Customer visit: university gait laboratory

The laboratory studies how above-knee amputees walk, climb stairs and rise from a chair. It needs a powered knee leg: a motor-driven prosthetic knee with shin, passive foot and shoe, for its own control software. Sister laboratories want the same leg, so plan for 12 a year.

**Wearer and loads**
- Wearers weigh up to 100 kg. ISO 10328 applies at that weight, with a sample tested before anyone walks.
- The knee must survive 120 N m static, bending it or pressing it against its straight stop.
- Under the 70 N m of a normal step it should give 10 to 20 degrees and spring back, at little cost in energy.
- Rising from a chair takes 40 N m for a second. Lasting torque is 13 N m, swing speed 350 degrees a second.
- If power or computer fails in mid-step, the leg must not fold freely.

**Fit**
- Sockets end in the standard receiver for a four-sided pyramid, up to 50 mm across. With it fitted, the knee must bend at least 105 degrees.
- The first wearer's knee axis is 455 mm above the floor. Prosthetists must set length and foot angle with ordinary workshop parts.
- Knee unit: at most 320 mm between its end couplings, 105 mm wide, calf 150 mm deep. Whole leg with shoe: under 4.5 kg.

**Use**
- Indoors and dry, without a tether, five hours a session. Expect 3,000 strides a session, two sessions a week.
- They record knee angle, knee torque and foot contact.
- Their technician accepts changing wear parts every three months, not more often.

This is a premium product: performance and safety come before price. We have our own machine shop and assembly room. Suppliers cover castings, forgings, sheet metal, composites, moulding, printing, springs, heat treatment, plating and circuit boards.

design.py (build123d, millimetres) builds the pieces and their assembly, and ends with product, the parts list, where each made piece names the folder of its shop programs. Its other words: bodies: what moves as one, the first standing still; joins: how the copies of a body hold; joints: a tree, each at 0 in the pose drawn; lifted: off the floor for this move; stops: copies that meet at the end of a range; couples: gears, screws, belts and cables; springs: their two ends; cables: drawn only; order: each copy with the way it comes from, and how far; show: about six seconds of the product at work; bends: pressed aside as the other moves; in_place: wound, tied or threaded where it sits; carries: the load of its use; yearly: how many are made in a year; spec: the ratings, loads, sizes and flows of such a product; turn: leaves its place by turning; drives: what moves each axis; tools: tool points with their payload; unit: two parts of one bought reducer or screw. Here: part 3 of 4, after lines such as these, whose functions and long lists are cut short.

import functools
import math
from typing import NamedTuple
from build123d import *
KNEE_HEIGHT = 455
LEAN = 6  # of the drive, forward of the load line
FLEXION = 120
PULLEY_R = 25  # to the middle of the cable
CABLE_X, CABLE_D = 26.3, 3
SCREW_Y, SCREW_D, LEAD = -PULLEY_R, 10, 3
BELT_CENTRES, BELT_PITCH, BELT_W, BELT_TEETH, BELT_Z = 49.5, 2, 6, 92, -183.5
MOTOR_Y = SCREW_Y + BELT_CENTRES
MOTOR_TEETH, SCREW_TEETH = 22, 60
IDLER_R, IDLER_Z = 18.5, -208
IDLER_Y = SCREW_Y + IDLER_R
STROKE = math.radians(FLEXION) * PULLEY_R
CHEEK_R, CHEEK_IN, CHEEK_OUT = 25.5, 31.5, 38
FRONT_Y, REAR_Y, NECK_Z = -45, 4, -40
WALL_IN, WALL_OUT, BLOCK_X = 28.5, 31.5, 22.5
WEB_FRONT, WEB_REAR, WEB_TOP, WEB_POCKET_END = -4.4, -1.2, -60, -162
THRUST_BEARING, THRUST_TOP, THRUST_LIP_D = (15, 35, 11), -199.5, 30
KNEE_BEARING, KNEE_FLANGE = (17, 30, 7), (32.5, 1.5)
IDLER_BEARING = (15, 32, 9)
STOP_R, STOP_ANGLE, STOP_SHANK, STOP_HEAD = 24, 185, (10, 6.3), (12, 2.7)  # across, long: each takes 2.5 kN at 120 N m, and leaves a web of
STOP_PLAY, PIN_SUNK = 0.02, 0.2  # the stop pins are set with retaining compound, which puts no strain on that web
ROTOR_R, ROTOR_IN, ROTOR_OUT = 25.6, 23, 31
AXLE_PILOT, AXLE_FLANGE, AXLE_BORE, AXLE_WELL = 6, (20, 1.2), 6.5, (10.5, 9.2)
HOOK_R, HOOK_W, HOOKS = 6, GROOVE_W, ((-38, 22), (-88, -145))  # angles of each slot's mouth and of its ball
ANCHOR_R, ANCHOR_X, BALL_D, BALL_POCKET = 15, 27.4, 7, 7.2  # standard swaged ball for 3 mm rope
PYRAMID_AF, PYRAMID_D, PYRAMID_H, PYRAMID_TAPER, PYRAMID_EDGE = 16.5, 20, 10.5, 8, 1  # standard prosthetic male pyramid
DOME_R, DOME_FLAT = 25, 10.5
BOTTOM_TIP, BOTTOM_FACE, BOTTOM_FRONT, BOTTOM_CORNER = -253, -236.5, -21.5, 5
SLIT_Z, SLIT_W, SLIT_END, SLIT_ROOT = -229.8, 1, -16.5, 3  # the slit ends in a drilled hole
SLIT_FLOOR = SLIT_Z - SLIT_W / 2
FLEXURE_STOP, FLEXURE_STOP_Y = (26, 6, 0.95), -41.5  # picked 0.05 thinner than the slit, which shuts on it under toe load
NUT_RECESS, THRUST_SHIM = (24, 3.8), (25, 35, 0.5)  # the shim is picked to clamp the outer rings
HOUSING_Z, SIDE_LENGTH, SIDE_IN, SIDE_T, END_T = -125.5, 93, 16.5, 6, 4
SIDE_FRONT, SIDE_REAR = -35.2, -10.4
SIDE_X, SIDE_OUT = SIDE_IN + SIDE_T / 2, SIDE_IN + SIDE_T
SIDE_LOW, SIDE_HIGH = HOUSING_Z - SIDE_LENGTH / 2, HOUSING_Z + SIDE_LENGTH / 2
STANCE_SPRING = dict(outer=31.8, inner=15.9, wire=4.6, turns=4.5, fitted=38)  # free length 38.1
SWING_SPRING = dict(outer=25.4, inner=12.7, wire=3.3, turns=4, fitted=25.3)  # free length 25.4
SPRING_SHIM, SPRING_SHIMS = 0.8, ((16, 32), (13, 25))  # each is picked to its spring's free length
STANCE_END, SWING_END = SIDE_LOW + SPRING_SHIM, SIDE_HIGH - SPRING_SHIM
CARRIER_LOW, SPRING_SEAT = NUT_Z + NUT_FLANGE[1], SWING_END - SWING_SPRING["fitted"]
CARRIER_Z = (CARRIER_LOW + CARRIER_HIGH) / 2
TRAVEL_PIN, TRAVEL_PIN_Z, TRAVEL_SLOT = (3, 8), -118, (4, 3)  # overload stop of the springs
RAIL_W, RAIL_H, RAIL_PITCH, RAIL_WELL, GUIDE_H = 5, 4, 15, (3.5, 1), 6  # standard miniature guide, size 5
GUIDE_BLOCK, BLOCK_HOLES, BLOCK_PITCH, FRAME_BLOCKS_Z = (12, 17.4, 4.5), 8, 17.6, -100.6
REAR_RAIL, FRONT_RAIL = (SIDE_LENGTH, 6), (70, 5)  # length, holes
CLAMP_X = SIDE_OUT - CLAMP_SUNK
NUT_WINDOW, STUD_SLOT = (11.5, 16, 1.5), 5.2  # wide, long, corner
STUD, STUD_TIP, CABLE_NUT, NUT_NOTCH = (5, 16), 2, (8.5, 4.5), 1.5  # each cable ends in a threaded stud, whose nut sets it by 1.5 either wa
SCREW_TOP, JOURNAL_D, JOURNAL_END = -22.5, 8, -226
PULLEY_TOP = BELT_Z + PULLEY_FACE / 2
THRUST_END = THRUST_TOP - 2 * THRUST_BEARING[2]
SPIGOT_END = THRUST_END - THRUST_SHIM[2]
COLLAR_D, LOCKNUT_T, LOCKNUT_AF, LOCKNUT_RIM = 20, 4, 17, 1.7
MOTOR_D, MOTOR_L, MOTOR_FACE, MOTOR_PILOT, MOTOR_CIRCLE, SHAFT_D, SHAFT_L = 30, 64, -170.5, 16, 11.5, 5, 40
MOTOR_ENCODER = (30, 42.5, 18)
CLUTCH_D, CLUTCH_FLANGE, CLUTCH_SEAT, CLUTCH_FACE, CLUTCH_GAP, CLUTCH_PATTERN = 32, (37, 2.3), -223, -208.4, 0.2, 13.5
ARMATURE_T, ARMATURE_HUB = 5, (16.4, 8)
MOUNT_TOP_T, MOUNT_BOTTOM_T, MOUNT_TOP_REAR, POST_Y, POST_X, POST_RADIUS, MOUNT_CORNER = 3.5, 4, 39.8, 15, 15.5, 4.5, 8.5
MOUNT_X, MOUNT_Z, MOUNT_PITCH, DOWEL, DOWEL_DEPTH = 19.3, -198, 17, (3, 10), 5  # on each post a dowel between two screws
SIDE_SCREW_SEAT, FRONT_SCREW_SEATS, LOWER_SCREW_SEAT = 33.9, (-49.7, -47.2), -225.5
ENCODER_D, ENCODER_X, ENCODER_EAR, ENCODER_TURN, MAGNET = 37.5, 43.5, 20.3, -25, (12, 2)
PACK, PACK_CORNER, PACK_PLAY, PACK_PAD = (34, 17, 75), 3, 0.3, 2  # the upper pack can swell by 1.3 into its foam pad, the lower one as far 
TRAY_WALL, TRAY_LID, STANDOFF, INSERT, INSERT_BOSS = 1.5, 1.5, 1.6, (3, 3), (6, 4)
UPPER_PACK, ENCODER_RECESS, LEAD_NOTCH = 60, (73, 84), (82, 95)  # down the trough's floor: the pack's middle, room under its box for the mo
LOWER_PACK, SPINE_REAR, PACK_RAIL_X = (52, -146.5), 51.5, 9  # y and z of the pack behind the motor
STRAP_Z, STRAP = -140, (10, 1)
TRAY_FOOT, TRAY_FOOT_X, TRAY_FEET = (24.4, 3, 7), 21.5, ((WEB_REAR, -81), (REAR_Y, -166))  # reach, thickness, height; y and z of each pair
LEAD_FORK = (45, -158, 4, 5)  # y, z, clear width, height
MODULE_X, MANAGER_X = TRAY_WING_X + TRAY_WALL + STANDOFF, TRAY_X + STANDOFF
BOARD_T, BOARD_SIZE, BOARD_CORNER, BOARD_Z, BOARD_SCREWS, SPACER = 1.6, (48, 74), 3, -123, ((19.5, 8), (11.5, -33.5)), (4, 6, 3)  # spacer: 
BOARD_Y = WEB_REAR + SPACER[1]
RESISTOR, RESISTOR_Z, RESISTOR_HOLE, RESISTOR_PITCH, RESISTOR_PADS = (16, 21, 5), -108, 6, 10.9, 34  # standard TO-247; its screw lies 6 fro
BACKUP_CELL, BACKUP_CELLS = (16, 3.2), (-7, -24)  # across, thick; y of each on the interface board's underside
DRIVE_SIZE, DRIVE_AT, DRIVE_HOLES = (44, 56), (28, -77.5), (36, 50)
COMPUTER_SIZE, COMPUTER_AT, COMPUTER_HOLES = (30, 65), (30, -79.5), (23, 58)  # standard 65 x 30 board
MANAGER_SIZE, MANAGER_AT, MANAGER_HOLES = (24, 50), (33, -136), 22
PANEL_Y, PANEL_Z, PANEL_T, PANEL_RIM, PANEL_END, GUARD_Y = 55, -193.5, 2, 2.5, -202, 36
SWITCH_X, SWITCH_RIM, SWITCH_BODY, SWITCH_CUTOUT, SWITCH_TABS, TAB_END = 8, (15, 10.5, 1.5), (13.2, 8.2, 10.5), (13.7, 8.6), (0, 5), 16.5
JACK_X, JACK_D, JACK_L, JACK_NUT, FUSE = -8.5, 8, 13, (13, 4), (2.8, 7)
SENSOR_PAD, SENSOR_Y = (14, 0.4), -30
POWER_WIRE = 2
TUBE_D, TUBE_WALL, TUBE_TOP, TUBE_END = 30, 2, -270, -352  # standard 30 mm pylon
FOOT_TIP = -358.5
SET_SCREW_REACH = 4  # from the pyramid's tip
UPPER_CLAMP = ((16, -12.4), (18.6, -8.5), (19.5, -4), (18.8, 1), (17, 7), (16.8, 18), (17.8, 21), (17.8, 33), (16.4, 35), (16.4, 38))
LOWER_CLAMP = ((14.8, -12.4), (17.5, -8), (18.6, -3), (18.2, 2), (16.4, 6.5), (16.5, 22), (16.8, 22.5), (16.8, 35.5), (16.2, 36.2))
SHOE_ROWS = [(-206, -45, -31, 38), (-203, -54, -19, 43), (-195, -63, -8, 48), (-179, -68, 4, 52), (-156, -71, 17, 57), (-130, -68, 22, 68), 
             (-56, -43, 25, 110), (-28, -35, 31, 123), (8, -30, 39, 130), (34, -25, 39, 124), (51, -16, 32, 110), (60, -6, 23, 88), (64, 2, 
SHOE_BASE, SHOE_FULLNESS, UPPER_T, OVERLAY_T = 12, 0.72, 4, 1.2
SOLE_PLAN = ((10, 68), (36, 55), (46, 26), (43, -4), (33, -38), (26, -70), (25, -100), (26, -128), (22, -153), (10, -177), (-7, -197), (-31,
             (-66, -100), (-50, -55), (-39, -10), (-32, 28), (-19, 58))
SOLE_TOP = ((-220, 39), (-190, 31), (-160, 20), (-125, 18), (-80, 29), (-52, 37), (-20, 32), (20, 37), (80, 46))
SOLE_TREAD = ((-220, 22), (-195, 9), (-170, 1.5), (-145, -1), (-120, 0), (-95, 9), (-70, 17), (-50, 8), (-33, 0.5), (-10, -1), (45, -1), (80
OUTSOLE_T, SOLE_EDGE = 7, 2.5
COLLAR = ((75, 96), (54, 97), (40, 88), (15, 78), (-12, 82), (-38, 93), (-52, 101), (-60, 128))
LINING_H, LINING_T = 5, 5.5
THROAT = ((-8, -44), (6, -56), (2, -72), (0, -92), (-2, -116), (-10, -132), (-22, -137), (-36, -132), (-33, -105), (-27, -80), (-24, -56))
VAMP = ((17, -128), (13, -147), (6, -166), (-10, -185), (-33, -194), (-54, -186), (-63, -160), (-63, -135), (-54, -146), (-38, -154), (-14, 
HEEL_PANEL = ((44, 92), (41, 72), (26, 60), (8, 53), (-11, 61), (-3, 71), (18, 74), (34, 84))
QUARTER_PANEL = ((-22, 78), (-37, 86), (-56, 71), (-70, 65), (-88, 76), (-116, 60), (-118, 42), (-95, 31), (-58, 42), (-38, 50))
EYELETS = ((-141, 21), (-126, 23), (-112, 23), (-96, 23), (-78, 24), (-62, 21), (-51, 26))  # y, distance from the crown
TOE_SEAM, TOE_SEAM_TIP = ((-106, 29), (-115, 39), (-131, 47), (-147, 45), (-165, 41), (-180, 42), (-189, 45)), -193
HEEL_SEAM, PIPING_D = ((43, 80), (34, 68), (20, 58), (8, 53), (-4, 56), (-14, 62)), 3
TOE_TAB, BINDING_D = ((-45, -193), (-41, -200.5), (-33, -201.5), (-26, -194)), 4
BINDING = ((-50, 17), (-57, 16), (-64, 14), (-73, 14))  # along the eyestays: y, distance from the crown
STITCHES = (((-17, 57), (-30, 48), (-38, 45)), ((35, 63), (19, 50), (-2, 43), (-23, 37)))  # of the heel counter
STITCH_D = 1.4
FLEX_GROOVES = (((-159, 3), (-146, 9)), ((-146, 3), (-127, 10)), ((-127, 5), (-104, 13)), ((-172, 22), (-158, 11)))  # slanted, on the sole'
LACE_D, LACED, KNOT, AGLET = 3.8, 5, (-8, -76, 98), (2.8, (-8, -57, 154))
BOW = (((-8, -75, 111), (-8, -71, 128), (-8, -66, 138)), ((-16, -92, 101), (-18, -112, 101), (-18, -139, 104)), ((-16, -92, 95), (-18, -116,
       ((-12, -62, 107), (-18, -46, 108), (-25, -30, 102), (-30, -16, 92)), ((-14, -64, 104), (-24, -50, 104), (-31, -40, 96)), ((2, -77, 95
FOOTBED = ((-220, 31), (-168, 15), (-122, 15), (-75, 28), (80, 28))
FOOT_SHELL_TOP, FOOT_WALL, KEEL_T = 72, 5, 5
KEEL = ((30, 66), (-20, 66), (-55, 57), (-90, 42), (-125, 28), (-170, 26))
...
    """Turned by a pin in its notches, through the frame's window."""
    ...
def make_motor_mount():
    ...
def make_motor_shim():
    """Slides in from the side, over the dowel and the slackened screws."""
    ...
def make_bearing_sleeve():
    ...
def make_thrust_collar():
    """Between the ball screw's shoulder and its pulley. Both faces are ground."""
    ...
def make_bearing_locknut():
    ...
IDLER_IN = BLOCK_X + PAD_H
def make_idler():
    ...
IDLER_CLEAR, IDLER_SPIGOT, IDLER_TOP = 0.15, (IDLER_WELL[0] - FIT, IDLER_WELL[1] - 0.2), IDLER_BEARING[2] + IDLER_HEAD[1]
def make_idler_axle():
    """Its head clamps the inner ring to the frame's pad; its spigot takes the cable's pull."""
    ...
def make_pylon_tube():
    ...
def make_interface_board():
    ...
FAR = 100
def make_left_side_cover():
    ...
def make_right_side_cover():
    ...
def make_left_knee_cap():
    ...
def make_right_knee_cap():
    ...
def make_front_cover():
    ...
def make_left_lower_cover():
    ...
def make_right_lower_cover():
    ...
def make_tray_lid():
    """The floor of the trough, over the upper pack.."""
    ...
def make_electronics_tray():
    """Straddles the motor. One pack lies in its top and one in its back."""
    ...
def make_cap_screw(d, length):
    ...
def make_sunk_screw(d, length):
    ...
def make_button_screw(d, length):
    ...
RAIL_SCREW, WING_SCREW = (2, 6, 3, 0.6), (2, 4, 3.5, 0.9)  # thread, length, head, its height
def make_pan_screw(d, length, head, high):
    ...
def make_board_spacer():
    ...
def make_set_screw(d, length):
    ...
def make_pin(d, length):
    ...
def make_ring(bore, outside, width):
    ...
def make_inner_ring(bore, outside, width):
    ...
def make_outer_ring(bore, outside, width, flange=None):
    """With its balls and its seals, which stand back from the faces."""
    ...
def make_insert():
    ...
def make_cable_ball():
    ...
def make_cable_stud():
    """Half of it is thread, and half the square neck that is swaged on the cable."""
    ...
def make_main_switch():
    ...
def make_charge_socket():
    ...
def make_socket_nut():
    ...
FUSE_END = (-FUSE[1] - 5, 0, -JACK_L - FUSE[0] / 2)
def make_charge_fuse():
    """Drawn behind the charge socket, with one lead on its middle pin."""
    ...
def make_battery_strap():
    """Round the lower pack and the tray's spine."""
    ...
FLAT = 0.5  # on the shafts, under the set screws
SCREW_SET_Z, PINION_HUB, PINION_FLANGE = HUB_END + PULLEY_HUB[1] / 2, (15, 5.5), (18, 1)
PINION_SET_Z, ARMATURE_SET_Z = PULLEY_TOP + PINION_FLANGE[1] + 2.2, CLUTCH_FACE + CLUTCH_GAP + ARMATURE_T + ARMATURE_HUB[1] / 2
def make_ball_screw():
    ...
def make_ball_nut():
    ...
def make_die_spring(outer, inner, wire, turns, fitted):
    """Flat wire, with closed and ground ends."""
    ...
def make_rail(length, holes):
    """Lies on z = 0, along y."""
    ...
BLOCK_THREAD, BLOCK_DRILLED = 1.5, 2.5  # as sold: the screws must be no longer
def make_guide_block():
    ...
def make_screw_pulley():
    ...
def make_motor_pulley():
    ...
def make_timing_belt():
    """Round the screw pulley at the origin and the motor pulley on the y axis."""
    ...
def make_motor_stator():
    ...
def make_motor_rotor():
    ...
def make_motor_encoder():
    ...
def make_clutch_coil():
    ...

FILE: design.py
def make_clutch_armature():
    low = CLUTCH_FACE + CLUTCH_GAP
    r, hub, bore = CLUTCH_D / 2 - 0.2, ARMATURE_HUB[0] / 2, SHAFT_D / 2
    with BuildPart() as armature:
        add(turned([(bore, low), (r, low), (r, low + ARMATURE_T), (hub, low + ARMATURE_T), (hub, low + ARMATURE_T + ARMATURE_HUB[1]), (bore, low + ARMATURE_T + ARMATURE_HUB[1])]))
        add(rod(3, (0, 0, ARMATURE_SET_Z), (0, FAR, ARMATURE_SET_Z)), mode=Mode.SUBTRACT)
    return armature.part


# ---------------------------------------------------------------- bought electrics
ENCODER_LEAD, ENCODER_EAR_T = 25, 1.4


def make_knee_encoder():
    lead = Plane.YZ.rotated((ENCODER_TURN, 0, 0))
    with BuildPart() as encoder:
        add(rod(ENCODER_D, (CHEEK_OUT, 0, 0), (ENCODER_X, 0, 0)))
        with BuildSketch(lead.offset(CHEEK_OUT)):
            SlotCenterToCenter(2 * ENCODER_EAR, 4.2, rotation=90)
        extrude(amount=ENCODER_EAR_T)
        with BuildSketch(lead.offset(ENCODER_X)):
            Rectangle(ENCODER_LEAD, 7, align=(Align.MIN, Align.CENTER))
        extrude(amount=-3.5)
        add(rod(KNEE_FLANGE[0] + 0.2, (CHEEK_OUT, 0, 0), (ENCODER_X - 2, 0, 0)), mode=Mode.SUBTRACT)
        add([screw for p in ENCODER_SCREWS for screw in (rod(2.2, (CHEEK_OUT, *p), (FAR, *p)), rod(4, (CHEEK_OUT + ENCODER_EAR_T, *p), (FAR, *p)))], mode=Mode.SUBTRACT)
    return encoder.part


def make_battery_pack():
    with BuildPart() as pack:
        Box(*PACK)
        fillet(pack.edges(), PACK_CORNER)
    return pack.part


def make_battery_pad():
    with BuildPart() as pad:
        Box(PACK[0] - 4, PACK[2] - 5, PACK_PAD, align=LOW)
    return pad.part


def module(size, holes, screw, parts):
    """A bought board on z = 0, with its chips and sockets: x, y, wide, long, high."""
    with BuildPart() as board:
        with BuildSketch():
            RectangleRounded(*size, 2)
            with Locations(*holes):
                Circle(screw / 2, mode=Mode.SUBTRACT)
        extrude(amount=BOARD_T)
        add([slab(row(x, wide, 2), row(y, long, 2), (BOARD_T, BOARD_T + high)) for x, y, wide, long, high in parts])
    return board.part

def make_motor_drive():
    return module(DRIVE_SIZE, grid(*DRIVE_HOLES), 2.4, [(-4, 8, 14, 14, 1.6), *((x, y, 5, 6, 1.2) for x in row(-3, 7, 3) for y in (-8, -16)), (0, -25, 26, 6, 3.5), (19, 0, 6, 38, 3.5)])


def make_computer():
    """Sold without its header: the leads are soldered to the pads."""
    return module(COMPUTER_SIZE, grid(*COMPUTER_HOLES), 2.75, [(0, 3, 12, 12, 1.3), (0, -13, 7, 7, 1), (0, 24, 12, 11, 1.6), (-12.3, -9, 5.4, 7.5, 2.8), (-12.3, -21.5, 5.4, 7.5, 2.8)])


def make_battery_manager():
    """With a keyed socket for each pack's power lead and for its lead to the cells and the thermistor."""
    return module(MANAGER_SIZE, MANAGER_PATTERN, 2.4, [(-5.5, 20, 10.2, 10, 5.2), (-7, 5, 10, 10.2, 5.2), (-9.5, -6, 5, 8, 3.7), (-9.5, -15, 5, 8, 3.7), (-7.5, -23, 9, 4, 3.7), (5.5, 23, 7, 4, 2.6),
                                                        (6.5, -4, 9, 9, 1.4), *((x, -18, 5, 6, 1) for x in (2, 8))])


def make_brake_resistor():
    """Drawn with its screw at the origin; its two leads are bent up into the interface board."""
    wide, long, thick = RESISTOR
    end = BOARD_Z + RESISTOR_PADS - RESISTOR_Z
    with BuildPart() as resistor:
        add(slab(row(0, wide, 2), (-RESISTOR_HOLE, long - RESISTOR_HOLE), (0, thick)))
        for x in row(0, RESISTOR_PITCH, 2):
            add([slab(row(x, 1.2, 2), (long - RESISTOR_HOLE, end), (2.1, 2.7)), slab(row(x, 1.2, 2), row(end, 0.6, 2), (2.1, SPACER[1] + BOARD_T + 0.5))])
        add(rod(3.6, (0, 0, 0), (0, 0, thick)), mode=Mode.SUBTRACT)
    return resistor.part


def make_load_sensor():
    with BuildPart() as sensor:
        with BuildSketch(Plane.XY.offset(SLIT_Z)):
            with Locations((0, SENSOR_Y)):
                Circle(SENSOR_PAD[0] / 2)
                Rectangle(BLOCK_X, 4, align=(Align.MIN, Align.CENTER))
        extrude(amount=SENSOR_PAD[1] / 2, both=True)
    return sensor.part


def make_flexure_stop():
    with BuildPart() as strip:
        Box(*FLEXURE_STOP, align=LOW)
    return strip.part


def make_sensor_potting():
    sensor = make_load_sensor()
    with BuildPart() as potting:
        add(slab((-12.5, 12.5), (FLEXURE_STOP_Y + FLEXURE_STOP[1] / 2, SLIT_END - SLIT_ROOT / 2), row(SLIT_Z, SLIT_W, 2)))
        add(sensor, mode=Mode.SUBTRACT)
    return potting.part


# ---------------------------------------------------------------- bought pylon clamps, foot and shoe
SET_SCREW = (8, 10)
UPPER_PINCH, LOWER_PINCH = (10, 25, 25.5), (8, 21, 30.5)  # half width of the lugs; y and z of their screw


def pyramid_screw_seats():
    """The four set screws stand square to the pyramid's faces."""
    taper = math.radians(PYRAMID_TAPER)
    way = Vector(math.cos(taper), 0, -math.sin(taper))
    tip = Vector(PYRAMID_AF / 2 - SET_SCREW_REACH * math.tan(taper), 0, -SET_SCREW_REACH)
    return [Rot(0, 0, 90 * k) * seat(tip + way * SET_SCREW[1], way) for k in range(4)]


def tube_clamp(outline, tube, pinch, flats):
    """A standard receiver for the pyramid, on a slit socket for the 30 mm tube. The pyramid's tip lies at z = 0, the tube above."""
    end, room, (lug, y, z) = outline[-1][1], PYRAMID_D / 2 + 1.5, pinch
    with BuildPart() as clamp:
        with BuildSketch(Plane.XZ):
            with BuildLine():
                Spline(*outline[:5])
                Polyline(*outline[4:], (TUBE_D / 2, end), (TUBE_D / 2, tube), (room, tube), (room, outline[0][1]), outline[0])
            make_face()
        revolve(axis=Axis.Z)
        with BuildSketch(Plane.YZ):
            with Locations((y, z)):
                Circle(5)
            Polygon((15.2, z - 5), (y, z - 5), (y, z + 5), (15.2, min(z + 9, end - 0.7)), align=None)
        extrude(amount=lug, both=True)
        with Locations((0, 0, -PYRAMID_H - math.sqrt(DOME_R**2 - DOME_FLAT**2))):
            Sphere(DOME_R, mode=Mode.SUBTRACT)
        add([Rot(0, 0, 45 + 90 * k) * slab((flats, FAR), (-FAR, FAR), (-FAR, 6)) for k in range(4)], mode=Mode.SUBTRACT)
        add([place * rod(SET_SCREW[0], (0, 0, -SET_SCREW[1]), (0, 0, 5)) for place in pyramid_screw_seats()], mode=Mode.SUBTRACT)
        add(slab((-0.75, 0.75), (0, FAR), (tube + 2, FAR)), mode=Mode.SUBTRACT)
        add([rod(5, (0, y, z), (FAR, y, z)), rod(5.4, (0, y, z), (-FAR, y, z)), rod(8.8, (-lug, y, z), (-FAR, y, z))], mode=Mode.SUBTRACT)
    return clamp.part


def make_upper_tube_clamp():
    body = tube_clamp(UPPER_CLAMP, BOTTOM_TIP - TUBE_TOP, UPPER_PINCH, 17.8)
    with BuildPart() as clamp:
        add(body)
        add([rod(8.5, (-FAR, 0, 11.5), (FAR, 0, 11.5)), rod(8.5, (0, -FAR, 11.5), (0, FAR, 11.5)), rod(2, (0, 0, 36), (0, -FAR, 36))], mode=Mode.SUBTRACT)
    return clamp.part


def make_lower_tube_clamp():
    return tube_clamp(LOWER_CLAMP, TUBE_END - FOOT_TIP, LOWER_PINCH, 15.2)


def last_section(y, x0, x1, crown, base):
    middle, high = (x0 + x1) / 2, SHOE_FULLNESS * (crown - base)
    top = Vector(middle, y, crown)
    sides = [Edge.make_bezier((x, y, base), (x, y, base + high), top + X * SHOE_FULLNESS * (x - middle), top) for x in (x0, x1)]
    return Wire([*sides, Edge.make_line((x0, y, base), (x1, y, base))])


def last(rows, inset=0):
    """The shape of a foot, or one that lies so far inside it."""
    first, end = rows[0][0], rows[-1][0]
    rows = [(y + inset * (first + end - 2 * y) / (end - first), x0 + min(inset, (x1 - x0) / 4), x1 - min(inset, (x1 - x0) / 4), crown - 1.1 * inset) for y, x0, x1, crown in rows]
    return Solid.make_loft([last_section(*r, SHOE_BASE - inset) for r in even(rows, 34)])


def above(line, lift=0):
    """All that lies above a line of the side view."""
    points = [Vector(-FAR, y, z + lift) for y, z in line]
    corners = [points[-1], Vector(-FAR, points[-1].Y, 2 * FAR), Vector(-FAR, points[0].Y, 2 * FAR), points[0]]
    return Solid.extrude(Face(Wire([Edge.make_spline(points), *(Edge.make_line(a, b) for a, b in zip(corners, corners[1:]))])), X * 2 * FAR)


def patch(plane, points, start, end):
    """A smooth, closed outline through those points, drawn out along the plane's normal."""
    outline = Edge.make_spline([plane.offset(start).from_local_coords(p) for p in points], periodic=True)
    return Solid.extrude(Face(Wire([outline])), plane.z_dir * (end - start))


def sole_block(grow=0):
    return patch(Plane.XY, [(x + grow * (x + 14) / 50, y + grow * (y + 72) / 140) for x, y in SOLE_PLAN], 0, FAR / 2)


def tread_marks():
    rim = Edge.make_spline([Vector(*p) for p in SOLE_PLAN], periodic=True)
    outer = [rim @ t for t in row(0.25, 0.001, 400)]
    flex = [[min(outer, key=lambda p: abs(p.Y - y)) + Z * z for y, z in (a, ((a[0] + b[0]) / 2, (a[1] + b[1]) / 2), b)] for a, b in FLEX_GROOVES]
    return [*(rod(2, rim @ t, rim @ t + Z * 19) for t in (*row(0.48, 0.008, 15), *row(0.15, 0.008, 7))), *(cord(*points, d=2.4) for points in flex)]


def make_shoe_outsole():
    with BuildPart() as sole:
        add(sole_block(-0.6))
        add(above(SOLE_TREAD), mode=Mode.INTERSECT)
        add(above(SOLE_TREAD, OUTSOLE_T), mode=Mode.SUBTRACT)
        add(tread_marks(), mode=Mode.SUBTRACT)
    return sole.part


def foot(wall=0):
    """The room in the shoe, or what lies so far inside it."""
    floor = prism(Plane.YZ, [*((y, z + wall) for y, z in FOOTBED), (FOOTBED[-1][0], 2 * FAR), (FOOTBED[0][0], 2 * FAR)], -FAR, FAR)
    return last(SHOE_ROWS[2:-1] if wall else SHOE_ROWS, UPPER_T + wall) & floor


def make_shoe_midsole():
    with BuildPart() as sole:
        add(sole_block())
        add(above(SOLE_TOP), mode=Mode.SUBTRACT)
        fillet(sole.faces().sort_by(Axis.Z)[-1].edges(), SOLE_EDGE)
        add(above(SOLE_TREAD, OUTSOLE_T), mode=Mode.INTERSECT)
        add(foot(), mode=Mode.SUBTRACT)
        add(tread_marks(), mode=Mode.SUBTRACT)
        for drop, ys in ((4, (-FAR * 3, -176)), (8, (-FAR * 3, -176)), (8, (0, 42)), (13, (-5, 42)), (18, (-10, 42))):  # grooves round the toe and along the heel's sides
            groove = (above(SOLE_TOP, -drop - 1.5) - above(SOLE_TOP, -drop)) & slab((-FAR + 1, FAR - 1), ys, (0, FAR))
            add(groove - sole_block(-1.2), mode=Mode.SUBTRACT)
    return sole.part


def flank(y, hand):
    """Points up one side of the upper, to its crown."""
    _, x0, x1, crown = min(even(SHOE_ROWS, 400), key=lambda r: abs(r[0] - y))
    side = last_section(y, x0, x1, crown, SHOE_BASE).edges().filter_by(GeomType.BEZIER).sort_by(Axis.X)[hand > 0]
    return sorted((side @ (k / 90) for k in range(91)), key=lambda p: p.Z)


def shoe_point(y, across, lift=0):
    """On the upper, so far from its crown."""
    side = flank(y, across)
    return min(side, key=lambda p: abs(p.X - side[-1].X - across)) + Z * lift


def shoe_seam(line, hand):
    """On one side of the upper, from a line of the side view."""
    return [min(flank(y, hand), key=lambda p: abs(p.Z - z)) for y, z in line]


def eyelet(k, hand):
    """Its middle and its axis."""
    y, across = EYELETS[k]
    return shoe_point(y, hand * across), Vector(hand * across / 30, -0.4, 1).normalized()


def make_shoe_lining():
    """Lines the opening, and is padded round its rim."""
    opening = slab((-FAR, FAR), (COLLAR[-2][0], FAR), (FOOT_SHELL_TOP, 2 * FAR))
    with BuildPart() as lining:
        add(last(SHOE_ROWS, -0.6))
        add(opening, mode=Mode.INTERSECT)
        add(last(SHOE_ROWS, LINING_T), mode=Mode.SUBTRACT)
        add(above(COLLAR, LINING_H / 2), mode=Mode.SUBTRACT)
        add(opening - above(COLLAR, -LINING_H / 2) - last(SHOE_ROWS, UPPER_T), mode=Mode.SUBTRACT)
    return lining.part


def make_shoe_upper():
    core = last(SHOE_ROWS, OVERLAY_T)
    panels = [patch(Plane.XY, THROAT, 45, 2 * FAR), patch(Plane.XY, VAMP, 35, FAR),
              *(patch(Plane.YZ, points, hand * 18 + shift, hand * FAR) for points, shift in ((HEEL_PANEL, 4), (QUARTER_PANEL, -10)) for hand in HANDS)]
    with BuildPart() as upper:
        add(last(SHOE_ROWS))
        for panel in panels:  # mesh that lies between the overlays
            add(panel - core, mode=Mode.SUBTRACT)
        add(last(SHOE_ROWS, UPPER_T), mode=Mode.SUBTRACT)
        add(above(SOLE_TOP), mode=Mode.INTERSECT)
        add(above(COLLAR, -LINING_H / 2), mode=Mode.SUBTRACT)
        add([cord(*shoe_seam(line, hand), d=STITCH_D) for line in STITCHES for hand in HANDS], mode=Mode.SUBTRACT)
        add([rod(LACE_D + 0.4, eye + way * 4, eye - way * 8) for eye, way in (eyelet(k, hand) for k in range(len(EYELETS)) for hand in HANDS)], mode=Mode.SUBTRACT)
    return upper.part


def cord(*points, d=LACE_D):
    path = Edge.make_spline([Vector(p) for p in points])
    return Solid.sweep(Face(Wire.make_circle(d / 2, Plane(path @ 0, z_dir=path % 0))), Wire([path]))


def make_shoe_piping():
    """Sewn into the seams of the toe cap, with its tab, and of the heel counter, and round the eyestays."""
    with BuildPart() as piping:
        add(cord(*shoe_seam(TOE_SEAM, 1), shoe_point(TOE_SEAM_TIP, 0), *shoe_seam(TOE_SEAM[::-1], -1), d=PIPING_D))
        add((last(SHOE_ROWS, -0.7) & prism(Plane.XY, TOE_TAB, 36, FAR)) - last(SHOE_ROWS, OVERLAY_T))
        add([cord(*shoe_seam(HEEL_SEAM, hand), d=PIPING_D) for hand in HANDS])
        add([cord(*(shoe_point(y, hand * across) for y, across in BINDING), d=BINDING_D) for hand in HANDS])
    return piping.part


def make_shoe_lace():
    """Crossed from eyelet to eyelet, and tied in a bow."""
    with BuildPart() as lace:
        for k, hand in [(0, 0), *((k, hand) for k in range(LACED - 1) for hand in HANDS)]:
            (a, out), (b, into) = eyelet(k, hand or 1), eyelet(k + abs(hand), -(hand or 1))
            middle = shoe_point((a.Y + b.Y) / 2, 0, 1.5 + (LACE_D - 0.7) * (hand > 0))
            add(cord(a - out, a + out * 2 + (middle - a) * 0.15, middle, b + into * 2 + (middle - b) * 0.15, b - into))
        with Locations(KNOT):
            Sphere(1.4 * LACE_D)
        add([cord(KNOT, *points) for points in BOW])
        add(rod(AGLET[0], Vector(BOW[0][-1]) - Vector(0, 0.5, 1), AGLET[1]))
    return lace.part


FOOT_PLATE = KEEL[0][1] + KEEL_T / 2
FOOT_NECK = KNEE_HEIGHT + FOOT_TIP - PYRAMID_H
FOOT_BASE = (40, 10)


def make_foot_spring():
    with BuildPart() as keel:
        with BuildSketch(Plane.YZ):
            with BuildLine():
                for lift in (KEEL_T / 2, -KEEL_T / 2):
                    line = [(y, z + lift) for y, z in KEEL]
                    Line(*line[:2])
                    Spline(*line[1:], tangents=((-1, 0), (-1, 0.1)))
                for y, z in (KEEL[0], KEEL[-1]):
                    Line((y, z - KEEL_T / 2), (y, z + KEEL_T / 2))
            make_face()
        extrude(amount=FAR, both=True)
        with BuildSketch(Plane.YZ):  # heel blade
            with BuildLine():
                for lift in (KEEL_T / 2, -KEEL_T / 2):
                    Spline(*((y, z + lift) for y, z in HEEL_BLADE))
                for y, z in (HEEL_BLADE[0], HEEL_BLADE[-1]):
                    Line((y, z - KEEL_T / 2), (y, z + KEEL_T / 2))
            make_face()
        extrude(amount=FAR, both=True)
        add(prism(Plane.XY, KEEL_PLAN, 0, FAR), mode=Mode.INTERSECT)
    return keel.part


def make_foot_pyramid():
    boss = pyramid(FOOT_NECK, 1, FOOT_PLATE + FOOT_BASE[1])
    with BuildPart() as adapter:
        add([rod(FOOT_BASE[0], (0, 0, FOOT_PLATE), (0, 0, FOOT_PLATE + FOOT_BASE[1])), boss])
    return adapter.part


def make_foot_shell():
    spring = make_foot_spring()
    with BuildPart() as shell:
        add(foot())
        add(foot(FOOT_WALL) & slab((-FAR, FAR), (KEEL[-1][0] + 20, FAR), (0, FAR)), mode=Mode.SUBTRACT)
        add(slab((-FAR, FAR), (-3 * FAR, FAR), (FOOT_SHELL_TOP, 2 * FAR)), mode=Mode.SUBTRACT)
        add([spring, rod(FOOT_BASE[0] + 1, (0, 0, FOOT_PLATE - 1), (0, 0, FAR))], mode=Mode.SUBTRACT)
    return shell.part


# ---------------------------------------------------------------- where things sit
def world(*point):
    return tuple(round(v, 3) for v in (SHANK * Pos(*point)).position)


def heading(way):
    return tuple(round(v, 5) for v in Vector(way).normalized().rotate(Axis.X, LEAN))


def fitted(screw, *groups, lift=0, on=SHANK):
    return [on * place * screw for holes in groups for place in holes.seats(lift)]


def sideways(x, y=0, z=0, on=SHANK):
    """A place on each side, facing outward."""
    return [on * Plane((hand * x, y, z), x_dir=-Z * hand, z_dir=X * hand).location for hand in HANDS]


def guide_seats(y, way, zs):
    return [SHANK * Plane((hand * SIDE_X, y, z), x_dir=X, z_dir=way).location for hand in HANDS for z in zs]


ON_SCREW, ON_MOTOR = SHANK * Pos(0, SCREW_Y, 0), SHANK * Pos(0, MOTOR_Y, 0)
SHAFT_TURN = 3 * 360 / MOTOR_TEETH  # here a key reaches its set screws between the motor's screws
ON_SHAFT = ON_MOTOR * Rot(0, 0, SHAFT_TURN)
SIDES = [SHANK * Pos(SIDE_X, 0, 0), SHANK * Pos(-SIDE_X, 0, HOUSING_Z) * Rot(0, 180, 0) * Pos(0, 0, -HOUSING_Z)]
END_PLATES = [ON_SCREW * Pos(0, 0, SIDE_LOW) * Rot(180, 0, 0), ON_SCREW * Pos(0, 0, SIDE_HIGH)]
CLAMPS = [ON_SCREW * Pos(hand * CLAMP_X, 0, HOUSING_Z) * Rot(0, 0, 90 - 90 * hand) for hand in HANDS]
KNEE_RINGS = sideways(CHEEK_OUT + KNEE_FLANGE[1] - KNEE_BEARING[2])
THRUST_RINGS = [ON_SCREW * Pos(0, 0, THRUST_TOP - k * THRUST_BEARING[2]) for k in (1, 2)]
IDLERS = sideways(IDLER_IN, IDLER_Y, IDLER_Z)
CABLE_ENDS = [(Vector(hand * CABLE_X, SCREW_Y, HOUSING_Z), way) for hand in HANDS for way in (Z, -Z)]
PACKS = [TROUGH.location * Pos(0, UPPER_PACK, -TRAY_LID - PACK_PAD - PACK[1] / 2) * Rot(90, 0, 0), Pos(0, *LOWER_PACK)]
UPPER_RECEIVER, LOWER_RECEIVER = UPRIGHT * Pos(0, 0, BOTTOM_TIP) * Rot(0, 180, 0), UPRIGHT * Pos(0, 0, FOOT_TIP)
# sockets of the interface board: x and y of their middles on it
SOCKETS = {"battery": (19.5, 29.5), "standby": (20, 17.5), "computer": (17.5, -7), "drive": (-19.5, 29.5), "phases": (-19.5, -2.4), "enable": (-20, -12.2), "load": (-20, -17.8),
           "clutch": (-20, -23.4), "encoder": (-17.5, -31.2)}
POWER_PITCH, PHASE_PITCH = 5, 3.5

if __name__ == "__main__":
    cover_screw, module_screw, shaft_screw = make_button_screw(2.5, 6), make_cap_screw(2, 4), make_set_screw(3, 5)
    sunk_m2_5, block, ball = make_sunk_screw(2.5, 12), make_guide_block(), make_cable_ball()
    side, end_plate, rear_rail, front_rail = make_housing_side(), make_housing_end_plate(), make_rail(*REAR_RAIL), make_rail(*FRONT_RAIL)
    assembly = Compound(children=[
        SHANK * make_frame(),  # Frame-1
        SHANK * make_kneecap_plate(),  # Kneecap plate-1
        SHANK * KNEECAP.location * make_extension_bumper(),  # Extension bumper-1
        *fitted(make_cap_screw(2, 8), *PLATE_SCREW_HOLES, lift=-PLATE_SCREW_HOLES[0].well[1]),  # Kneecap screw with thread lock
        *[place * make_outer_ring(*KNEE_BEARING, KNEE_FLANGE) for place in KNEE_RINGS],  # Knee bearing outer ring
        *[place * make_inner_ring(*KNEE_BEARING) for place in KNEE_RINGS],  # Knee bearing inner ring
        *[place * make_stop_pin() for place in sideways(CHEEK_IN, *polar(STOP_R, STOP_ANGLE))],  # Stop pin
        UPRIGHT * make_knee_rotor(),  # Knee rotor-1
        *[place * make_knee_axle() for place in sideways(ROTOR_OUT - AXLE_PILOT)],  # Knee axle
        *fitted(make_cap_screw(6, 16), *ROTOR_HOLES[1:], lift=AXLE_END - AXLE_WELL[1]),  # Axle screw with thread lock
        UPRIGHT * make_top_pyramid(),  # Top pyramid-1
        *fitted(make_sunk_screw(4, 12), TOP_PYRAMID_HOLES, on=UPRIGHT),  # Top pyramid screw with thread lock
        *[UPRIGHT * Pos(hand * ANCHOR_X, *polar(ANCHOR_R, angle)) * ball for hand in HANDS for _, angle in HOOKS],  # Cable end ball
        sideways(ROTOR_OUT - AXLE_PILOT + AXLE_END - MAGNET[1])[0] * Cylinder(MAGNET[0] / 2, MAGNET[1], align=LOW),  # Encoder magnet-1
        SHANK * make_knee_encoder(),  # Knee encoder-1
        *fitted(make_cap_screw(2, 6), ENCODER_HOLES, lift=ENCODER_EAR_T),  # Encoder screw
        *[place * side for place in SIDES],  # Housing side
        *[place * end_plate for place in END_PLATES],  # Housing end plate
        END_PLATES[0] * make_stance_spring_guide(),  # Stance spring guide-1
        END_PLATES[1] * make_swing_spring_guide(),  # Swing spring guide-1
        *[screw for place in END_PLATES for screw in fitted(make_sunk_screw(3, 10), END_PLATE_HOLES, on=place)],  # End plate screw with thread lock
        *[place * make_pin(*TRAVEL_PIN) for place in sideways(CLAMP_X - PIN_SUNK - TRAVEL_PIN[1], SCREW_Y, TRAVEL_PIN_Z)],  # Travel pin
        *[place * rear_rail for place in guide_seats(SIDE_REAR, Y, [HOUSING_Z])],  # Housing rail
        *[place * block for place in guide_seats(SIDE_REAR, Y, row(FRAME_BLOCKS_Z, BLOCK_PITCH, 2))],  # Housing guide block
        *[place * front_rail for place in guide_seats(SIDE_FRONT, -Y, [HOUSING_Z])],  # Nut rail
        *[place * block for place in guide_seats(SIDE_FRONT, -Y, row(CARRIER_Z, BLOCK_PITCH, 2))],  # Nut guide block
        *[screw for place in SIDES for screw in fitted(make_pan_screw(*RAIL_SCREW), SIDE_HOLES[0], lift=RAIL_H - RAIL_WELL[1], on=place)],  # Housing rail screw
        *[screw for place in SIDES for screw in fitted(make_pan_screw(*RAIL_SCREW), SIDE_HOLES[1], lift=RAIL_H - RAIL_WELL[1], on=place)],  # Nut rail screw
        *fitted(make_cap_screw(2, 4), WEB_HOLES, lift=-WEB_HOLES.well[1]),  # Web screw with thread lock
        *[place * make_cable_clamp() for place in CLAMPS],  # Cable clamp
        *[SHANK * seat(middle + way * STUD_TIP, way) * make_cable_stud() for middle, way in CABLE_ENDS],  # Cable stud
        *[SHANK * seat(middle + way * NUT_WINDOW[1] / 2, -way) * make_cable_nut() for middle, way in CABLE_ENDS],  # Cable nut
        *[screw for place in CLAMPS for screw in fitted(sunk_m2_5, CLAMP_HOLES, on=place)],  # Clamp screw with thread lock
        ON_SCREW * Pos(0, 0, SIDE_LOW) * make_ring(*SPRING_SHIMS[0], SPRING_SHIM),  # Stance spring shim-1
        ON_SCREW * Pos(0, 0, SWING_END) * make_ring(*SPRING_SHIMS[1], SPRING_SHIM),  # Swing spring shim-1
        ON_SCREW * Pos(0, 0, STANCE_END) * make_die_spring(**STANCE_SPRING),  # Stance spring-1
        ON_SCREW * Pos(0, 0, SPRING_SEAT) * make_die_spring(**SWING_SPRING),  # Swing spring-1
        SHANK * make_nut_carrier(),  # Nut carrier-1
        *fitted(make_pan_screw(*WING_SCREW), WING_HOLES),  # Carrier screw with thread lock
        SHANK * make_ball_nut(),  # Ball nut-1
        *fitted(sunk_m2_5, NUT_HOLES),  # Nut screw with thread lock
        ON_SCREW * make_ball_screw(),  # Ball screw-1
        ON_SCREW * Pos(0, 0, PULLEY_TOP) * make_thrust_collar(),  # Thrust collar-1
        ON_SCREW * make_screw_pulley(),  # Screw pulley-1
        ON_SCREW * seat((0, FLAT - JOURNAL_D / 2 - 10, SCREW_SET_Z), -Y) * make_set_screw(4, 10),  # Pulley set screw with thread lock-1
        ON_SCREW * Pos(0, 0, THRUST_TOP) * make_bearing_sleeve(),  # Bearing sleeve-1
        *[place * make_outer_ring(*THRUST_BEARING) for place in THRUST_RINGS],  # Thrust bearing outer ring
        *[place * make_inner_ring(*THRUST_BEARING) for place in THRUST_RINGS],  # Thrust bearing inner ring
        ON_SCREW * Pos(0, 0, THRUST_END - LOCKNUT_T) * make_bearing_locknut(),  # Bearing locknut-1
        ON_SCREW * Pos(0, 0, SPIGOT_END) * make_ring(THRUST_SHIM[0], THRUST_SHIM[1] - 0.1, THRUST_SHIM[2]),  # Bearing shim-1
        ON_SCREW * Pos(0, 0, BELT_Z) * make_timing_belt(),  # Timing belt-1
        SHANK * make_motor_mount(),  # Motor mount-1
        *fitted(make_pin(*DOWEL), DOWEL_HOLES, lift=-DOWEL_DEPTH),  # Mount dowel
        *[SHANK * Plane((hand * MOUNT_X, REAR_Y, MOUNT_Z), x_dir=X * hand, z_dir=Y).location * make_motor_shim() for hand in HANDS],  # Motor shim
        *fitted(make_cap_screw(3, 16), MOUNT_HOLES, lift=POST_Y - REAR_Y),  # Mount screw with thread lock
        SHANK * make_motor_stator(),  # Motor stator-1
        ON_SHAFT * make_motor_rotor(),  # Motor rotor-1
        ON_MOTOR * make_motor_encoder(),  # Motor encoder-1
        *[SHANK * seat((*p, MOTOR_FACE - MOUNT_TOP_T), -Z) * make_cap_screw(2.5, 8) for p in MOTOR_SCREWS],  # Motor screw with thread lock
        ON_SHAFT * make_motor_pulley(),  # Motor pulley-1
        ON_SHAFT * make_clutch_armature(),  # Clutch armature-1

        *[ON_SHAFT * seat((0, SHAFT_D / 2 - FLAT + 5, z), Y) * shaft_screw for z in (PINION_SET_Z, ARMATURE_SET_Z)],  # Shaft set screw with thread lock
        SHANK * make_clutch_coil(),  # Clutch coil-1
        *fitted(make_button_screw(3, 6), MOTOR_MOUNT_HOLES[2], lift=CLUTCH_FLANGE[1]),  # Clutch screw with thread lock
        *[place * make_idler() for place in IDLERS],  # Idler
        *[place * make_outer_ring(*IDLER_BEARING) for place in IDLERS],  # Idler bearing outer ring
        *[place * make_inner_ring(*IDLER_BEARING) for place in IDLERS],  # Idler bearing inner ring
        *[place * make_idler_axle() for place in IDLERS],  # Idler axle
        *fitted(make_sunk_screw(6, 20), *IDLER_HOLES, lift=IDLER_TOP),  # Idler screw with thread lock
        SHANK * make_bottom_pyramid(),  # Bottom pyramid-1
        *fitted(make_cap_screw(4, 14), BOTTOM_PYRAMID_HOLES),  # Bottom pyramid screw with thread lock
        SHANK * make_load_sensor(),  # Load sensor-1
        SHANK * make_sensor_potting(),  # Sensor potting-1
        SHANK * Pos(0, FLEXURE_STOP_Y, SLIT_FLOOR) * make_flexure_stop(),  # Flexure stop-1
        *fitted(make_board_spacer(), SPACER_HOLES),  # Board spacer
        SHANK * BOARD.location * make_interface_board(),  # Interface board-1
        *[SHANK * BOARD.location * Pos(0, y, -BACKUP_CELL[1]) * Cylinder(BACKUP_CELL[0] / 2, BACKUP_CELL[1], align=LOW) for y in BACKUP_CELLS],  # Backup cell
        *fitted(module_screw, SPACER_HOLES, lift=SPACER[1] + BOARD_T),  # Board screw
        SHANK * Plane((0, WEB_REAR, RESISTOR_Z), x_dir=-X, z_dir=Y).location * make_brake_resistor(),  # Brake resistor-1
        *fitted(make_button_screw(3, 8), RESISTOR_HOLES, lift=RESISTOR[2]),  # Resistor screw with thread lock
        SHANK * make_electronics_tray(),  # Electronics tray-1
        *fitted(cover_screw, *TRAY_HOLES, lift=TRAY_FOOT[1]),  # Tray screw
        *[SHANK * place * make_battery_pack() for place in PACKS],  # Battery pack
        SHANK * Pos(0, LOWER_PACK[0], STRAP_Z) * make_battery_strap(),  # Battery strap-1
        SHANK * TROUGH.location * Pos(0, UPPER_PACK, -TRAY_LID - PACK_PAD) * make_battery_pad(),  # Battery pad-1
        SHANK * make_tray_lid(),  # Tray lid-1
        *fitted(make_sunk_screw(2, 4), LID_HOLES),  # Lid screw
        SHANK * Plane((MODULE_X, *DRIVE_AT), x_dir=Y, z_dir=X).location * make_motor_drive(),  # Motor drive-1
        SHANK * Plane((-MODULE_X, *COMPUTER_AT), x_dir=-Y, z_dir=-X).location * make_computer(),  # Computer-1
        SHANK * Plane((-MANAGER_X, *MANAGER_AT), x_dir=-Y, z_dir=-X).location * make_battery_manager(),  # Battery manager-1
        *[SHANK * seat(p, way) * make_insert() for p, way in INSERT_SEATS],  # Insert
        *[SHANK * seat(Vector(p) + way * BOARD_T, way) * module_screw for p, way in MODULE_SEATS],  # Module screw
        SHANK * SWITCH.location * make_main_switch(),  # Main switch-1
        SHANK * JACK.location * make_charge_socket(),  # Charge socket-1
        SHANK * JACK.offset(-PANEL_T - JACK_NUT[1]).location * make_socket_nut(),  # Socket nut-1
        SHANK * JACK.location * make_charge_fuse(),  # Charge fuse-1
        SHANK * make_front_cover(),  # Front cover-1
        SHANK * make_left_side_cover(),  # Left side cover-1
        SHANK * make_right_side_cover(),  # Right side cover-1
        SHANK * make_left_knee_cap(),  # Left knee cap-1
        SHANK * make_right_knee_cap(),  # Right knee cap-1
        SHANK * make_left_lower_cover(),  # Left lower cover-1
        SHANK * make_right_lower_cover(),  # Right lower cover-1
        *[SHANK * seat((x, y, z), -Y) * cover_screw for y, screws in zip(FRONT_SCREW_SEATS, FRONT_SCREWS) for x, z in screws],  # Front cover screw
        *fitted(cover_screw, *SIDE_COVER_HOLES, lift=SIDE_SCREW_SEAT - WALL_OUT),  # Side cover screw
        *fitted(cover_screw, MOTOR_MOUNT_HOLES[3], lift=CLUTCH_SEAT - LOWER_SCREW_SEAT),  # Lower cover screw
        UPPER_RECEIVER * make_upper_tube_clamp(),  # Upper tube clamp-1
        UPRIGHT * make_pylon_tube(),  # Pylon tube-1
        LOWER_RECEIVER * make_lower_tube_clamp(),  # Lower tube clamp-1
        *[clamp * place * make_set_screw(*SET_SCREW) for clamp in (UPPER_RECEIVER, LOWER_RECEIVER) for place in pyramid_screw_seats()],  # Alignment set screw with thread lock
        *[clamp * seat((-x, y, z), -X) * make_cap_screw(5, 16) for clamp, (x, y, z) in ((UPPER_RECEIVER, UPPER_PINCH), (LOWER_RECEIVER, LOWER_PINCH))],  # Pinch screw
        make_foot_pyramid(),  # Foot pyramid-1
        make_foot_spring(),  # Foot spring-1
        make_foot_shell(),  # Foot shell-1
        make_shoe_upper(),  # Shoe upper-1
        make_shoe_lining(),  # Shoe lining-1
        make_shoe_piping(),  # Shoe piping-1
        make_shoe_lace(),  # Shoe lace-1
        make_shoe_midsole(),  # Shoe midsole-1
        make_shoe_outsole(),  # Shoe outsole-1
    ])


# ---------------------------------------------------------------- product
def copies(name, *numbers):
    return [f"{name}-{n}" for n in (range(1, numbers[0] + 1) if len(numbers) == 1 else range(numbers[0], numbers[1] + 1))]


def made(name, material, finish, **words):
    return {name: {"folder": name.lower().replace(" ", "_"), "material": material, "finish": finish, **words}}


def unit(bought, material, finish, grams, *threads, **words):
    return {"bought": bought, "material": material, "finish": finish, "grams": grams, **({"threads": list(threads)} if threads else {}), **words}


def thread(d, start, end, male=False, pitch=None):
    return {"male": male, "d": d, "pitch": pitch or PITCH[d], "from": list(start), "to": list(end)}


def black(size):
    return {"bought": size, "finish": "black steel"}


def pan_screw(d, length, head, high, grams):
    return unit(f"precision pan head screw M{d} x {length}, head {head} x {high}, with thread lock", "stainless steel", "stainless steel", grams, thread(d, (0, 0, 0), (0, 0, -length), True))


def path(name, *moves):
    """A piece that leaves its place by these moves."""
    return {"put": [name], "path": [tuple(Vector(heading(way)) * travel) for way, travel in moves]}


def put(names, way=None, travel=30):
    names = [names] if isinstance(names, str) else names
    return {"put": names, **({"from": heading(way), "travel": travel} if way is not None else {})}


def put_upright(names, way, travel=30):
    return put(names, Vector(way).rotate(Axis.X, -LEAN), travel)


def group(name, *steps):
    return {"group": name, "steps": list(steps)}


def share(name, count, k):
    """The copies of the left (k = 1) or the right side (k = 2)."""
    return copies(name, (k - 1) * count + 1, k * count)


def clamp_threads(pinch):
    return [*(thread(SET_SCREW[0], place.position, (place * Pos(0, 0, -7)).position) for place in pyramid_screw_seats()), thread(5, (0.75, *pinch[1:]), pinch)]


BOTH_SIDES = ((1, X, "Left"), (2, -X, "Right"))
ALUMINIUM, STRONG_ALUMINIUM, STAINLESS, TOUGH_STEEL, COVER_BLACK = "aluminium 6061-T6", "aluminium 7075-T6", "stainless steel 303", "alloy steel 42CrMo4", "#161616 plastic"
MOTOR = "brushless motor 30 x 64, four-pole, 36 V, 200 W, 20.6 mNm/A, with Hall sensors and 500-line encoder"
CLUTCH = "electromagnetic clutch-brake 32, 24 V, 6 W, 0.75 N m, shut when powered"
BALL_SCREW = "ball screw and nut 10 x 3, thread 155 long, 2.8 kN dynamic, 5 kN static, ends machined"
HOUSING_GUIDE, NUT_GUIDE = (f"profile rail and two carriages miniature 5, 6 high, {length} long, 0.54 kN" for length, _ in (REAR_RAIL, FRONT_RAIL))
KNEE_BALLS, THRUST_BALLS = "flanged ball bearing 6903-2RS, full complement, 17 x 30 x 7, 3.7 kN static", "angular contact ball bearing 7202, 15 x 35 x 11, 35 degrees"
IDLER_BALLS = "ball bearing 6002-2RS, full complement, 15 x 32 x 9, 4.7 kN static"
FOOT, SHOE = "passive prosthetic foot, size 27, with pyramid and shell", "sports shoe, left, size 43"
BLOCK_THREADS = [thread(2, (x, 0, GUIDE_H), (x, 0, GUIDE_H - BLOCK_THREAD)) for x in row(0, BLOCK_HOLES, 2)]
IN_SHANK = {"Frame": 1, "Kneecap plate": 1, "Extension bumper": 1, "Kneecap screw with thread lock": 4, "Knee bearing outer ring": 2, "Stop pin": 2, "Knee encoder": 1, "Encoder screw": 2, "Housing guide block": 4,
            "Web screw with thread lock": 8, "Thrust bearing outer ring": 2, "Bearing shim": 1, "Timing belt": 1, "Motor mount": 1, "Mount dowel": 2, "Motor shim": 2, "Mount screw with thread lock": 4,
            "Motor stator": 1, "Motor encoder": 1, "Motor screw with thread lock": 4, "Clutch coil": 1, "Clutch screw with thread lock": 4, "Idler bearing inner ring": 2,
            "Idler axle": 2, "Idler screw with thread lock": 2, "Bottom pyramid": 1, "Bottom pyramid screw with thread lock": 4, "Load sensor": 1, "Sensor potting": 1, "Flexure stop": 1,
            "Board spacer": 4, "Interface board": 1, "Board screw": 4, "Backup cell": 2, "Brake resistor": 1, "Resistor screw with thread lock": 1, "Electronics tray": 1, "Tray screw": 4, "Battery pack": 2,
            "Battery strap": 1, "Battery pad": 1, "Tray lid": 1, "Lid screw": 4, "Motor drive": 1, "Computer": 1, "Battery manager": 1, "Insert": len(INSERT_SEATS), "Module screw": len(MODULE_SEATS),
            "Main switch": 1, "Charge socket": 1, "Socket nut": 1, "Charge fuse": 1, "Front cover": 1, "Left side cover": 1, "Right side cover": 1, "Left knee cap": 1, "Right knee cap": 1,
            "Left lower cover": 1, "Right lower cover": 1, "Front cover screw": 4, "Side cover screw": 6, "Lower cover screw": 4, "Upper tube clamp": 1, "Pylon tube": 1, "Lower tube clamp": 1,
            "Alignment set screw with thread lock": 8, "Pinch screw": 2, "Foot pyramid": 1, "Foot spring": 1, "Foot shell": 1, "Shoe upper": 1, "Shoe lining": 1, "Shoe piping": 1, "Shoe lace": 1,
            "Shoe midsole": 1, "Shoe outsole": 1}
MM_PER_DEGREE = STROKE / FLEXION


def lead(d, finish, *corners):
    """A cable in the shank: straight from corner to corner, and bent round each at a little over three diameters."""
    corners = [Vector(p) for p in corners]
    ways = [(b - a).normalized() for a, b in zip(corners, corners[1:])]
    points = [(corners[0], ways[0])]
    for corner, into, out in zip(corners[1:], ways, ways[1:]):
        reach = 3.3 * d * math.tan(math.radians(into.get_angle(out)) / 2)
        points += [(corner - into * reach, into), (corner + out * reach, out)]
    return {"d": d, "finish": finish, "through": [["shank", world(*p), heading(way)] for p, way in [*points, (corners[-1], ways[-1])]]}


def socket(name, height, along=0):
    """The last two corners of a lead that comes down into an upright socket of the interface board."""
    x, y = SOCKETS[name]
    return [BOARD.from_local_coords((x, y + along, BOARD_T + z)) for z in (height, 0)]


def side_socket(name, out):
    """The last two corners of a lead that comes in over the board's edge, from that x."""
    x, y = SOCKETS[name]
    return [BOARD.from_local_coords((math.copysign(across, x), y, BOARD_T + 1)) for across in (out, abs(x))]


def harness():
    red, dark, grey, pole = "red rubber", "black rubber", "grey plastic", POWER_PITCH / 2
    drive_x, drive_rear, drive_end = MODULE_X + BOARD_T + 1.7, DRIVE_AT[0] + DRIVE_SIZE[0] / 2, DRIVE_AT[1] - DRIVE_SIZE[1] / 2
    pads_x, (computer_front, computer_rear), computer_end = -MODULE_X - BOARD_T - 0.4, row(COMPUTER_AT[0], COMPUTER_SIZE[0], 2), COMPUTER_AT[1] - COMPUTER_SIZE[1] / 2
    manager_x, manager_rear, (manager_end, manager_top) = -MANAGER_X - BOARD_T, MANAGER_AT[0] + MANAGER_SIZE[0] / 2, row(MANAGER_AT[1], MANAGER_SIZE[1], 2)
    plug_x, pack_top, tab_y = manager_x - 2.6, LOWER_PACK[1] + PACK[2] / 2, PANEL_Y - TAB_END + 1
    fork_y = LEAD_FORK[0]

    def to_motor(y, z):
        return [(drive_x, y, drive_end), (drive_x, y, z), (math.sqrt((MOTOR_D / 2) ** 2 - (y - MOTOR_Y) ** 2), y, z)]

    def to_board(name, x, y, along=0):
        """In behind the steel cable, and forward into an upright socket."""
        over, end = socket(name, y - BOARD_Y - BOARD_T, along)
        return [(x, y, over.Z), over, end]

    def from_upper_pack(down, height, x):
        return [TROUGH.from_local_coords((across, down, height)) for across in (-PACK[0] / 2, x)]

    def from_lower_pack(x, y, over, out, z):
        return [(x, y, pack_top), (x, y, over), (out, y, over), (out, y, z), (out, manager_rear, z)]

    def from_panel(x, y):
        return [(x, y, -178), (max(x, manager_x - 3), y, manager_end)]

    return [
        *(lead(POWER_WIRE, finish, *from_upper_pack(down, -11, plug_x), (plug_x, y, z), (plug_x, y, manager_top)) for finish, down, y, z in ((red, 85, 36, -90), (dark, 89, 41, -93))),
        lead(1.5, grey, *from_upper_pack(93, -11, -23.5), (-27.6, 58, -112), (-27.6, 51.5, -133), (-25, 50.5, -142), (-25, manager_rear, -142)),
        *(lead(POWER_WIRE, finish, *from_lower_pack(-11, y, -101, plug_x, z)) for finish, y, z in ((red, 53.3, -128.5), (dark, 55.6, -133.5))),
        lead(1.5, grey, (-8, 56.5, pack_top), (-8, 58, -103), (-21.7, 58.5, -103), (-21.7, 55.5, -136), (-23.4, 51.5, -151), (-23.4, manager_rear, -151)),
        *(lead(POWER_WIRE, finish, (manager_x - 1.3, y, manager_top), *socket("battery", y - BOARD_Y - BOARD_T, along)) for finish, y, along in ((red, 26, -pole), (dark, 29, pole))),
        *(lead(1, grey, (SWITCH_X + tab, tab_y, PANEL_Z + z / 4), (SWITCH_X + tab, tab_y, PANEL_Z + z), (x, tab_y, PANEL_Z + z), *from_panel(x, y))
          for tab, z, x, y in zip(SWITCH_TABS, (5, -5), (-22.7, -26.5), (41.5, 41.5))),
        lead(1.2, red, JACK.from_local_coords(FUSE_END), JACK.from_local_coords(Vector(FUSE_END) - X * 4.2), *from_panel(-24.5, 43.5)),
        lead(1.2, dark, *(JACK.from_local_coords((x, 2.6, -JACK_L - 0.6)) for x in (-1, -14)), *from_panel(-22.7, 43.5)),
        lead(1, grey, (manager_x, 23, -120), (pads_x, 23, -120), (pads_x, 23, computer_end)),
        *(lead(POWER_WIRE, finish, *socket("drive", y - BOARD_Y - BOARD_T, along)[::-1], (-SOCKETS["drive"][0], y, z), (drive_x, y, z), (drive_x, y, drive_end))
          for finish, along, y, z in ((red, -pole, 34.5, -117), (dark, pole, 37.5, -117))),
        *(lead(POWER_WIRE, finish, *to_motor(y, -116)) for y, finish in zip(row(24.5, 3, 3), (red, dark, "white rubber"))),
        *(lead(1.6, finish, (drive_x + 1.3, y, drive_end), (drive_x + 1.3, y, -114), *to_board("phases", drive_x + 0.3, y, along))
          for y, along, finish in zip(row(26, 3, 3), row(0, -PHASE_PITCH, 3), (red, dark, "white rubber"))),
        lead(1, grey, (drive_x - 1, 40.3, drive_end), (drive_x - 1, 40.3, -116), *to_board("enable", 28, 38)),
        lead(1, red, (manager_x, 22.5, manager_top), *socket("standby", 22.5 - BOARD_Y - BOARD_T)),
        lead(1.2, grey, *to_motor(30.5, -116)),
        lead(1, grey, (8, MOTOR_Y + MOTOR_ENCODER[1] - MOTOR_D / 2, -100), (8, 58, -100), (drive_x, 58, -95), (drive_x, drive_rear, -95)),
        lead(1.5, grey, (pads_x - 1, computer_rear, -101), (pads_x - 1, 52, -101), (-26, 65, -104), (26, 65, -104), (drive_x, 57, -88), (drive_x, drive_rear, -88)),
        lead(1.2, grey, (pads_x, computer_front, -100), (pads_x, BOARD_Y + BOARD_T + 1, -100), *side_socket("computer", -pads_x)),
        lead(1.5, dark, (13, 33.6, -214), (22, 40, -214), (21.7, fork_y + 1, -172), (21.7, fork_y + 1, BOARD_Z + SOCKETS["clutch"][1]), *socket("clutch", 18)),
        lead(1.2, grey, (41.7, *polar(ENCODER_LEAD, 90 - ENCODER_TURN)), (41.7, *polar(29.5, 90 - ENCODER_TURN)), (33.3, 25.8, -13), (33.3, 24, -33), (33.5, 2.5, -46), (33.3, 2.5, -114),
             (32.5, BOARD_Y + BOARD_T + 1, -122), *side_socket("encoder", 32.5)),
        lead(1.2, grey, (BLOCK_X, SENSOR_Y, SLIT_Z), (26.8, SENSOR_Y, SLIT_Z), (26.3, 3, -231.5), (12, 24, -231.5), (24.5, 38.5, -229), (23.4, fork_y - 1, -172),
             (23.4, fork_y - 1, BOARD_Z + SOCKETS["load"][1]), *socket("load", 18)),
    ]


def drive_cables(hand):
    """Two steel cables on each side, from the spring housing: one up to the knee pulley, one round the idler and over the top of that pulley."""
    x, slant = hand * CABLE_X, math.degrees(math.asin((PULLEY_R - IDLER_R) / math.hypot(IDLER_Y, IDLER_Z)) * 2)

    def on_wheel(body, y, z, radius, angle, turn):
        across, up = polar(radius, angle)
        return [body, world(x, y + across, z + up), heading((0, *polar(1, angle + 90 * turn)))]

    def hook(mouth, ball):
        path = hook_path(mouth + LEAN, ball + LEAN)
        return [["thigh", world(x if t < 1 else hand * ANCHOR_X, *tuple(path @ t)[:2]), heading((0, *tuple(path % t)[:2]))] for t in (0, 0.25, 0.5, 0.75, 1)]

    low, high = row(HOUSING_Z, 2 * (STUD_TIP + STUD[1]), 2)
    front = [["housing", world(x, SCREW_Y, high), heading(Z)], on_wheel("shank", 0, 0, PULLEY_R, -90, 1), *hook(*HOOKS[1])]
    rear = [["housing", world(x, SCREW_Y, low), heading(-Z)], *(on_wheel("shank", IDLER_Y, IDLER_Z, IDLER_R, a, -1) for a in (270, 225, 180, 135, 90 + slant)),
            on_wheel("shank", 0, 0, PULLEY_R, 90 + slant, -1), *(on_wheel("thigh", 0, 0, PULLEY_R, a, -1) for a in (50, 5)), *hook(*HOOKS[0])]
    return [{"d": CABLE_D, "finish": "zinc steel", "through": points} for points in (front, rear)]


product = {
    "name": "Powered knee prosthesis with a clutched series-elastic drive",
    "yearly": 12,
    "pieces": {
        **made("Frame", STRONG_ALUMINIUM, "aluminium"),
        **made("Kneecap plate", ALUMINIUM, "aluminium"),
        **made("Extension bumper", "TPU", "black rubber"),
        **made("Knee rotor", STRONG_ALUMINIUM, "aluminium"),
        **made("Knee axle", STAINLESS, "stainless steel"),
        **made("Stop pin", TOUGH_STEEL, "bright steel"),
        **made("Top pyramid", TOUGH_STEEL, "polished steel"),
        **made("Bottom pyramid", TOUGH_STEEL, "bright steel"),
        **made("Housing side", STRONG_ALUMINIUM, "aluminium"),
        **made("Housing end plate", "stainless steel 420", "stainless steel"),
        **made("Stance spring guide", STRONG_ALUMINIUM, "aluminium"),
        **made("Swing spring guide", STRONG_ALUMINIUM, "aluminium"),
        **made("Nut carrier", STRONG_ALUMINIUM, "aluminium"),
        **made("Cable clamp", STRONG_ALUMINIUM, "aluminium"),
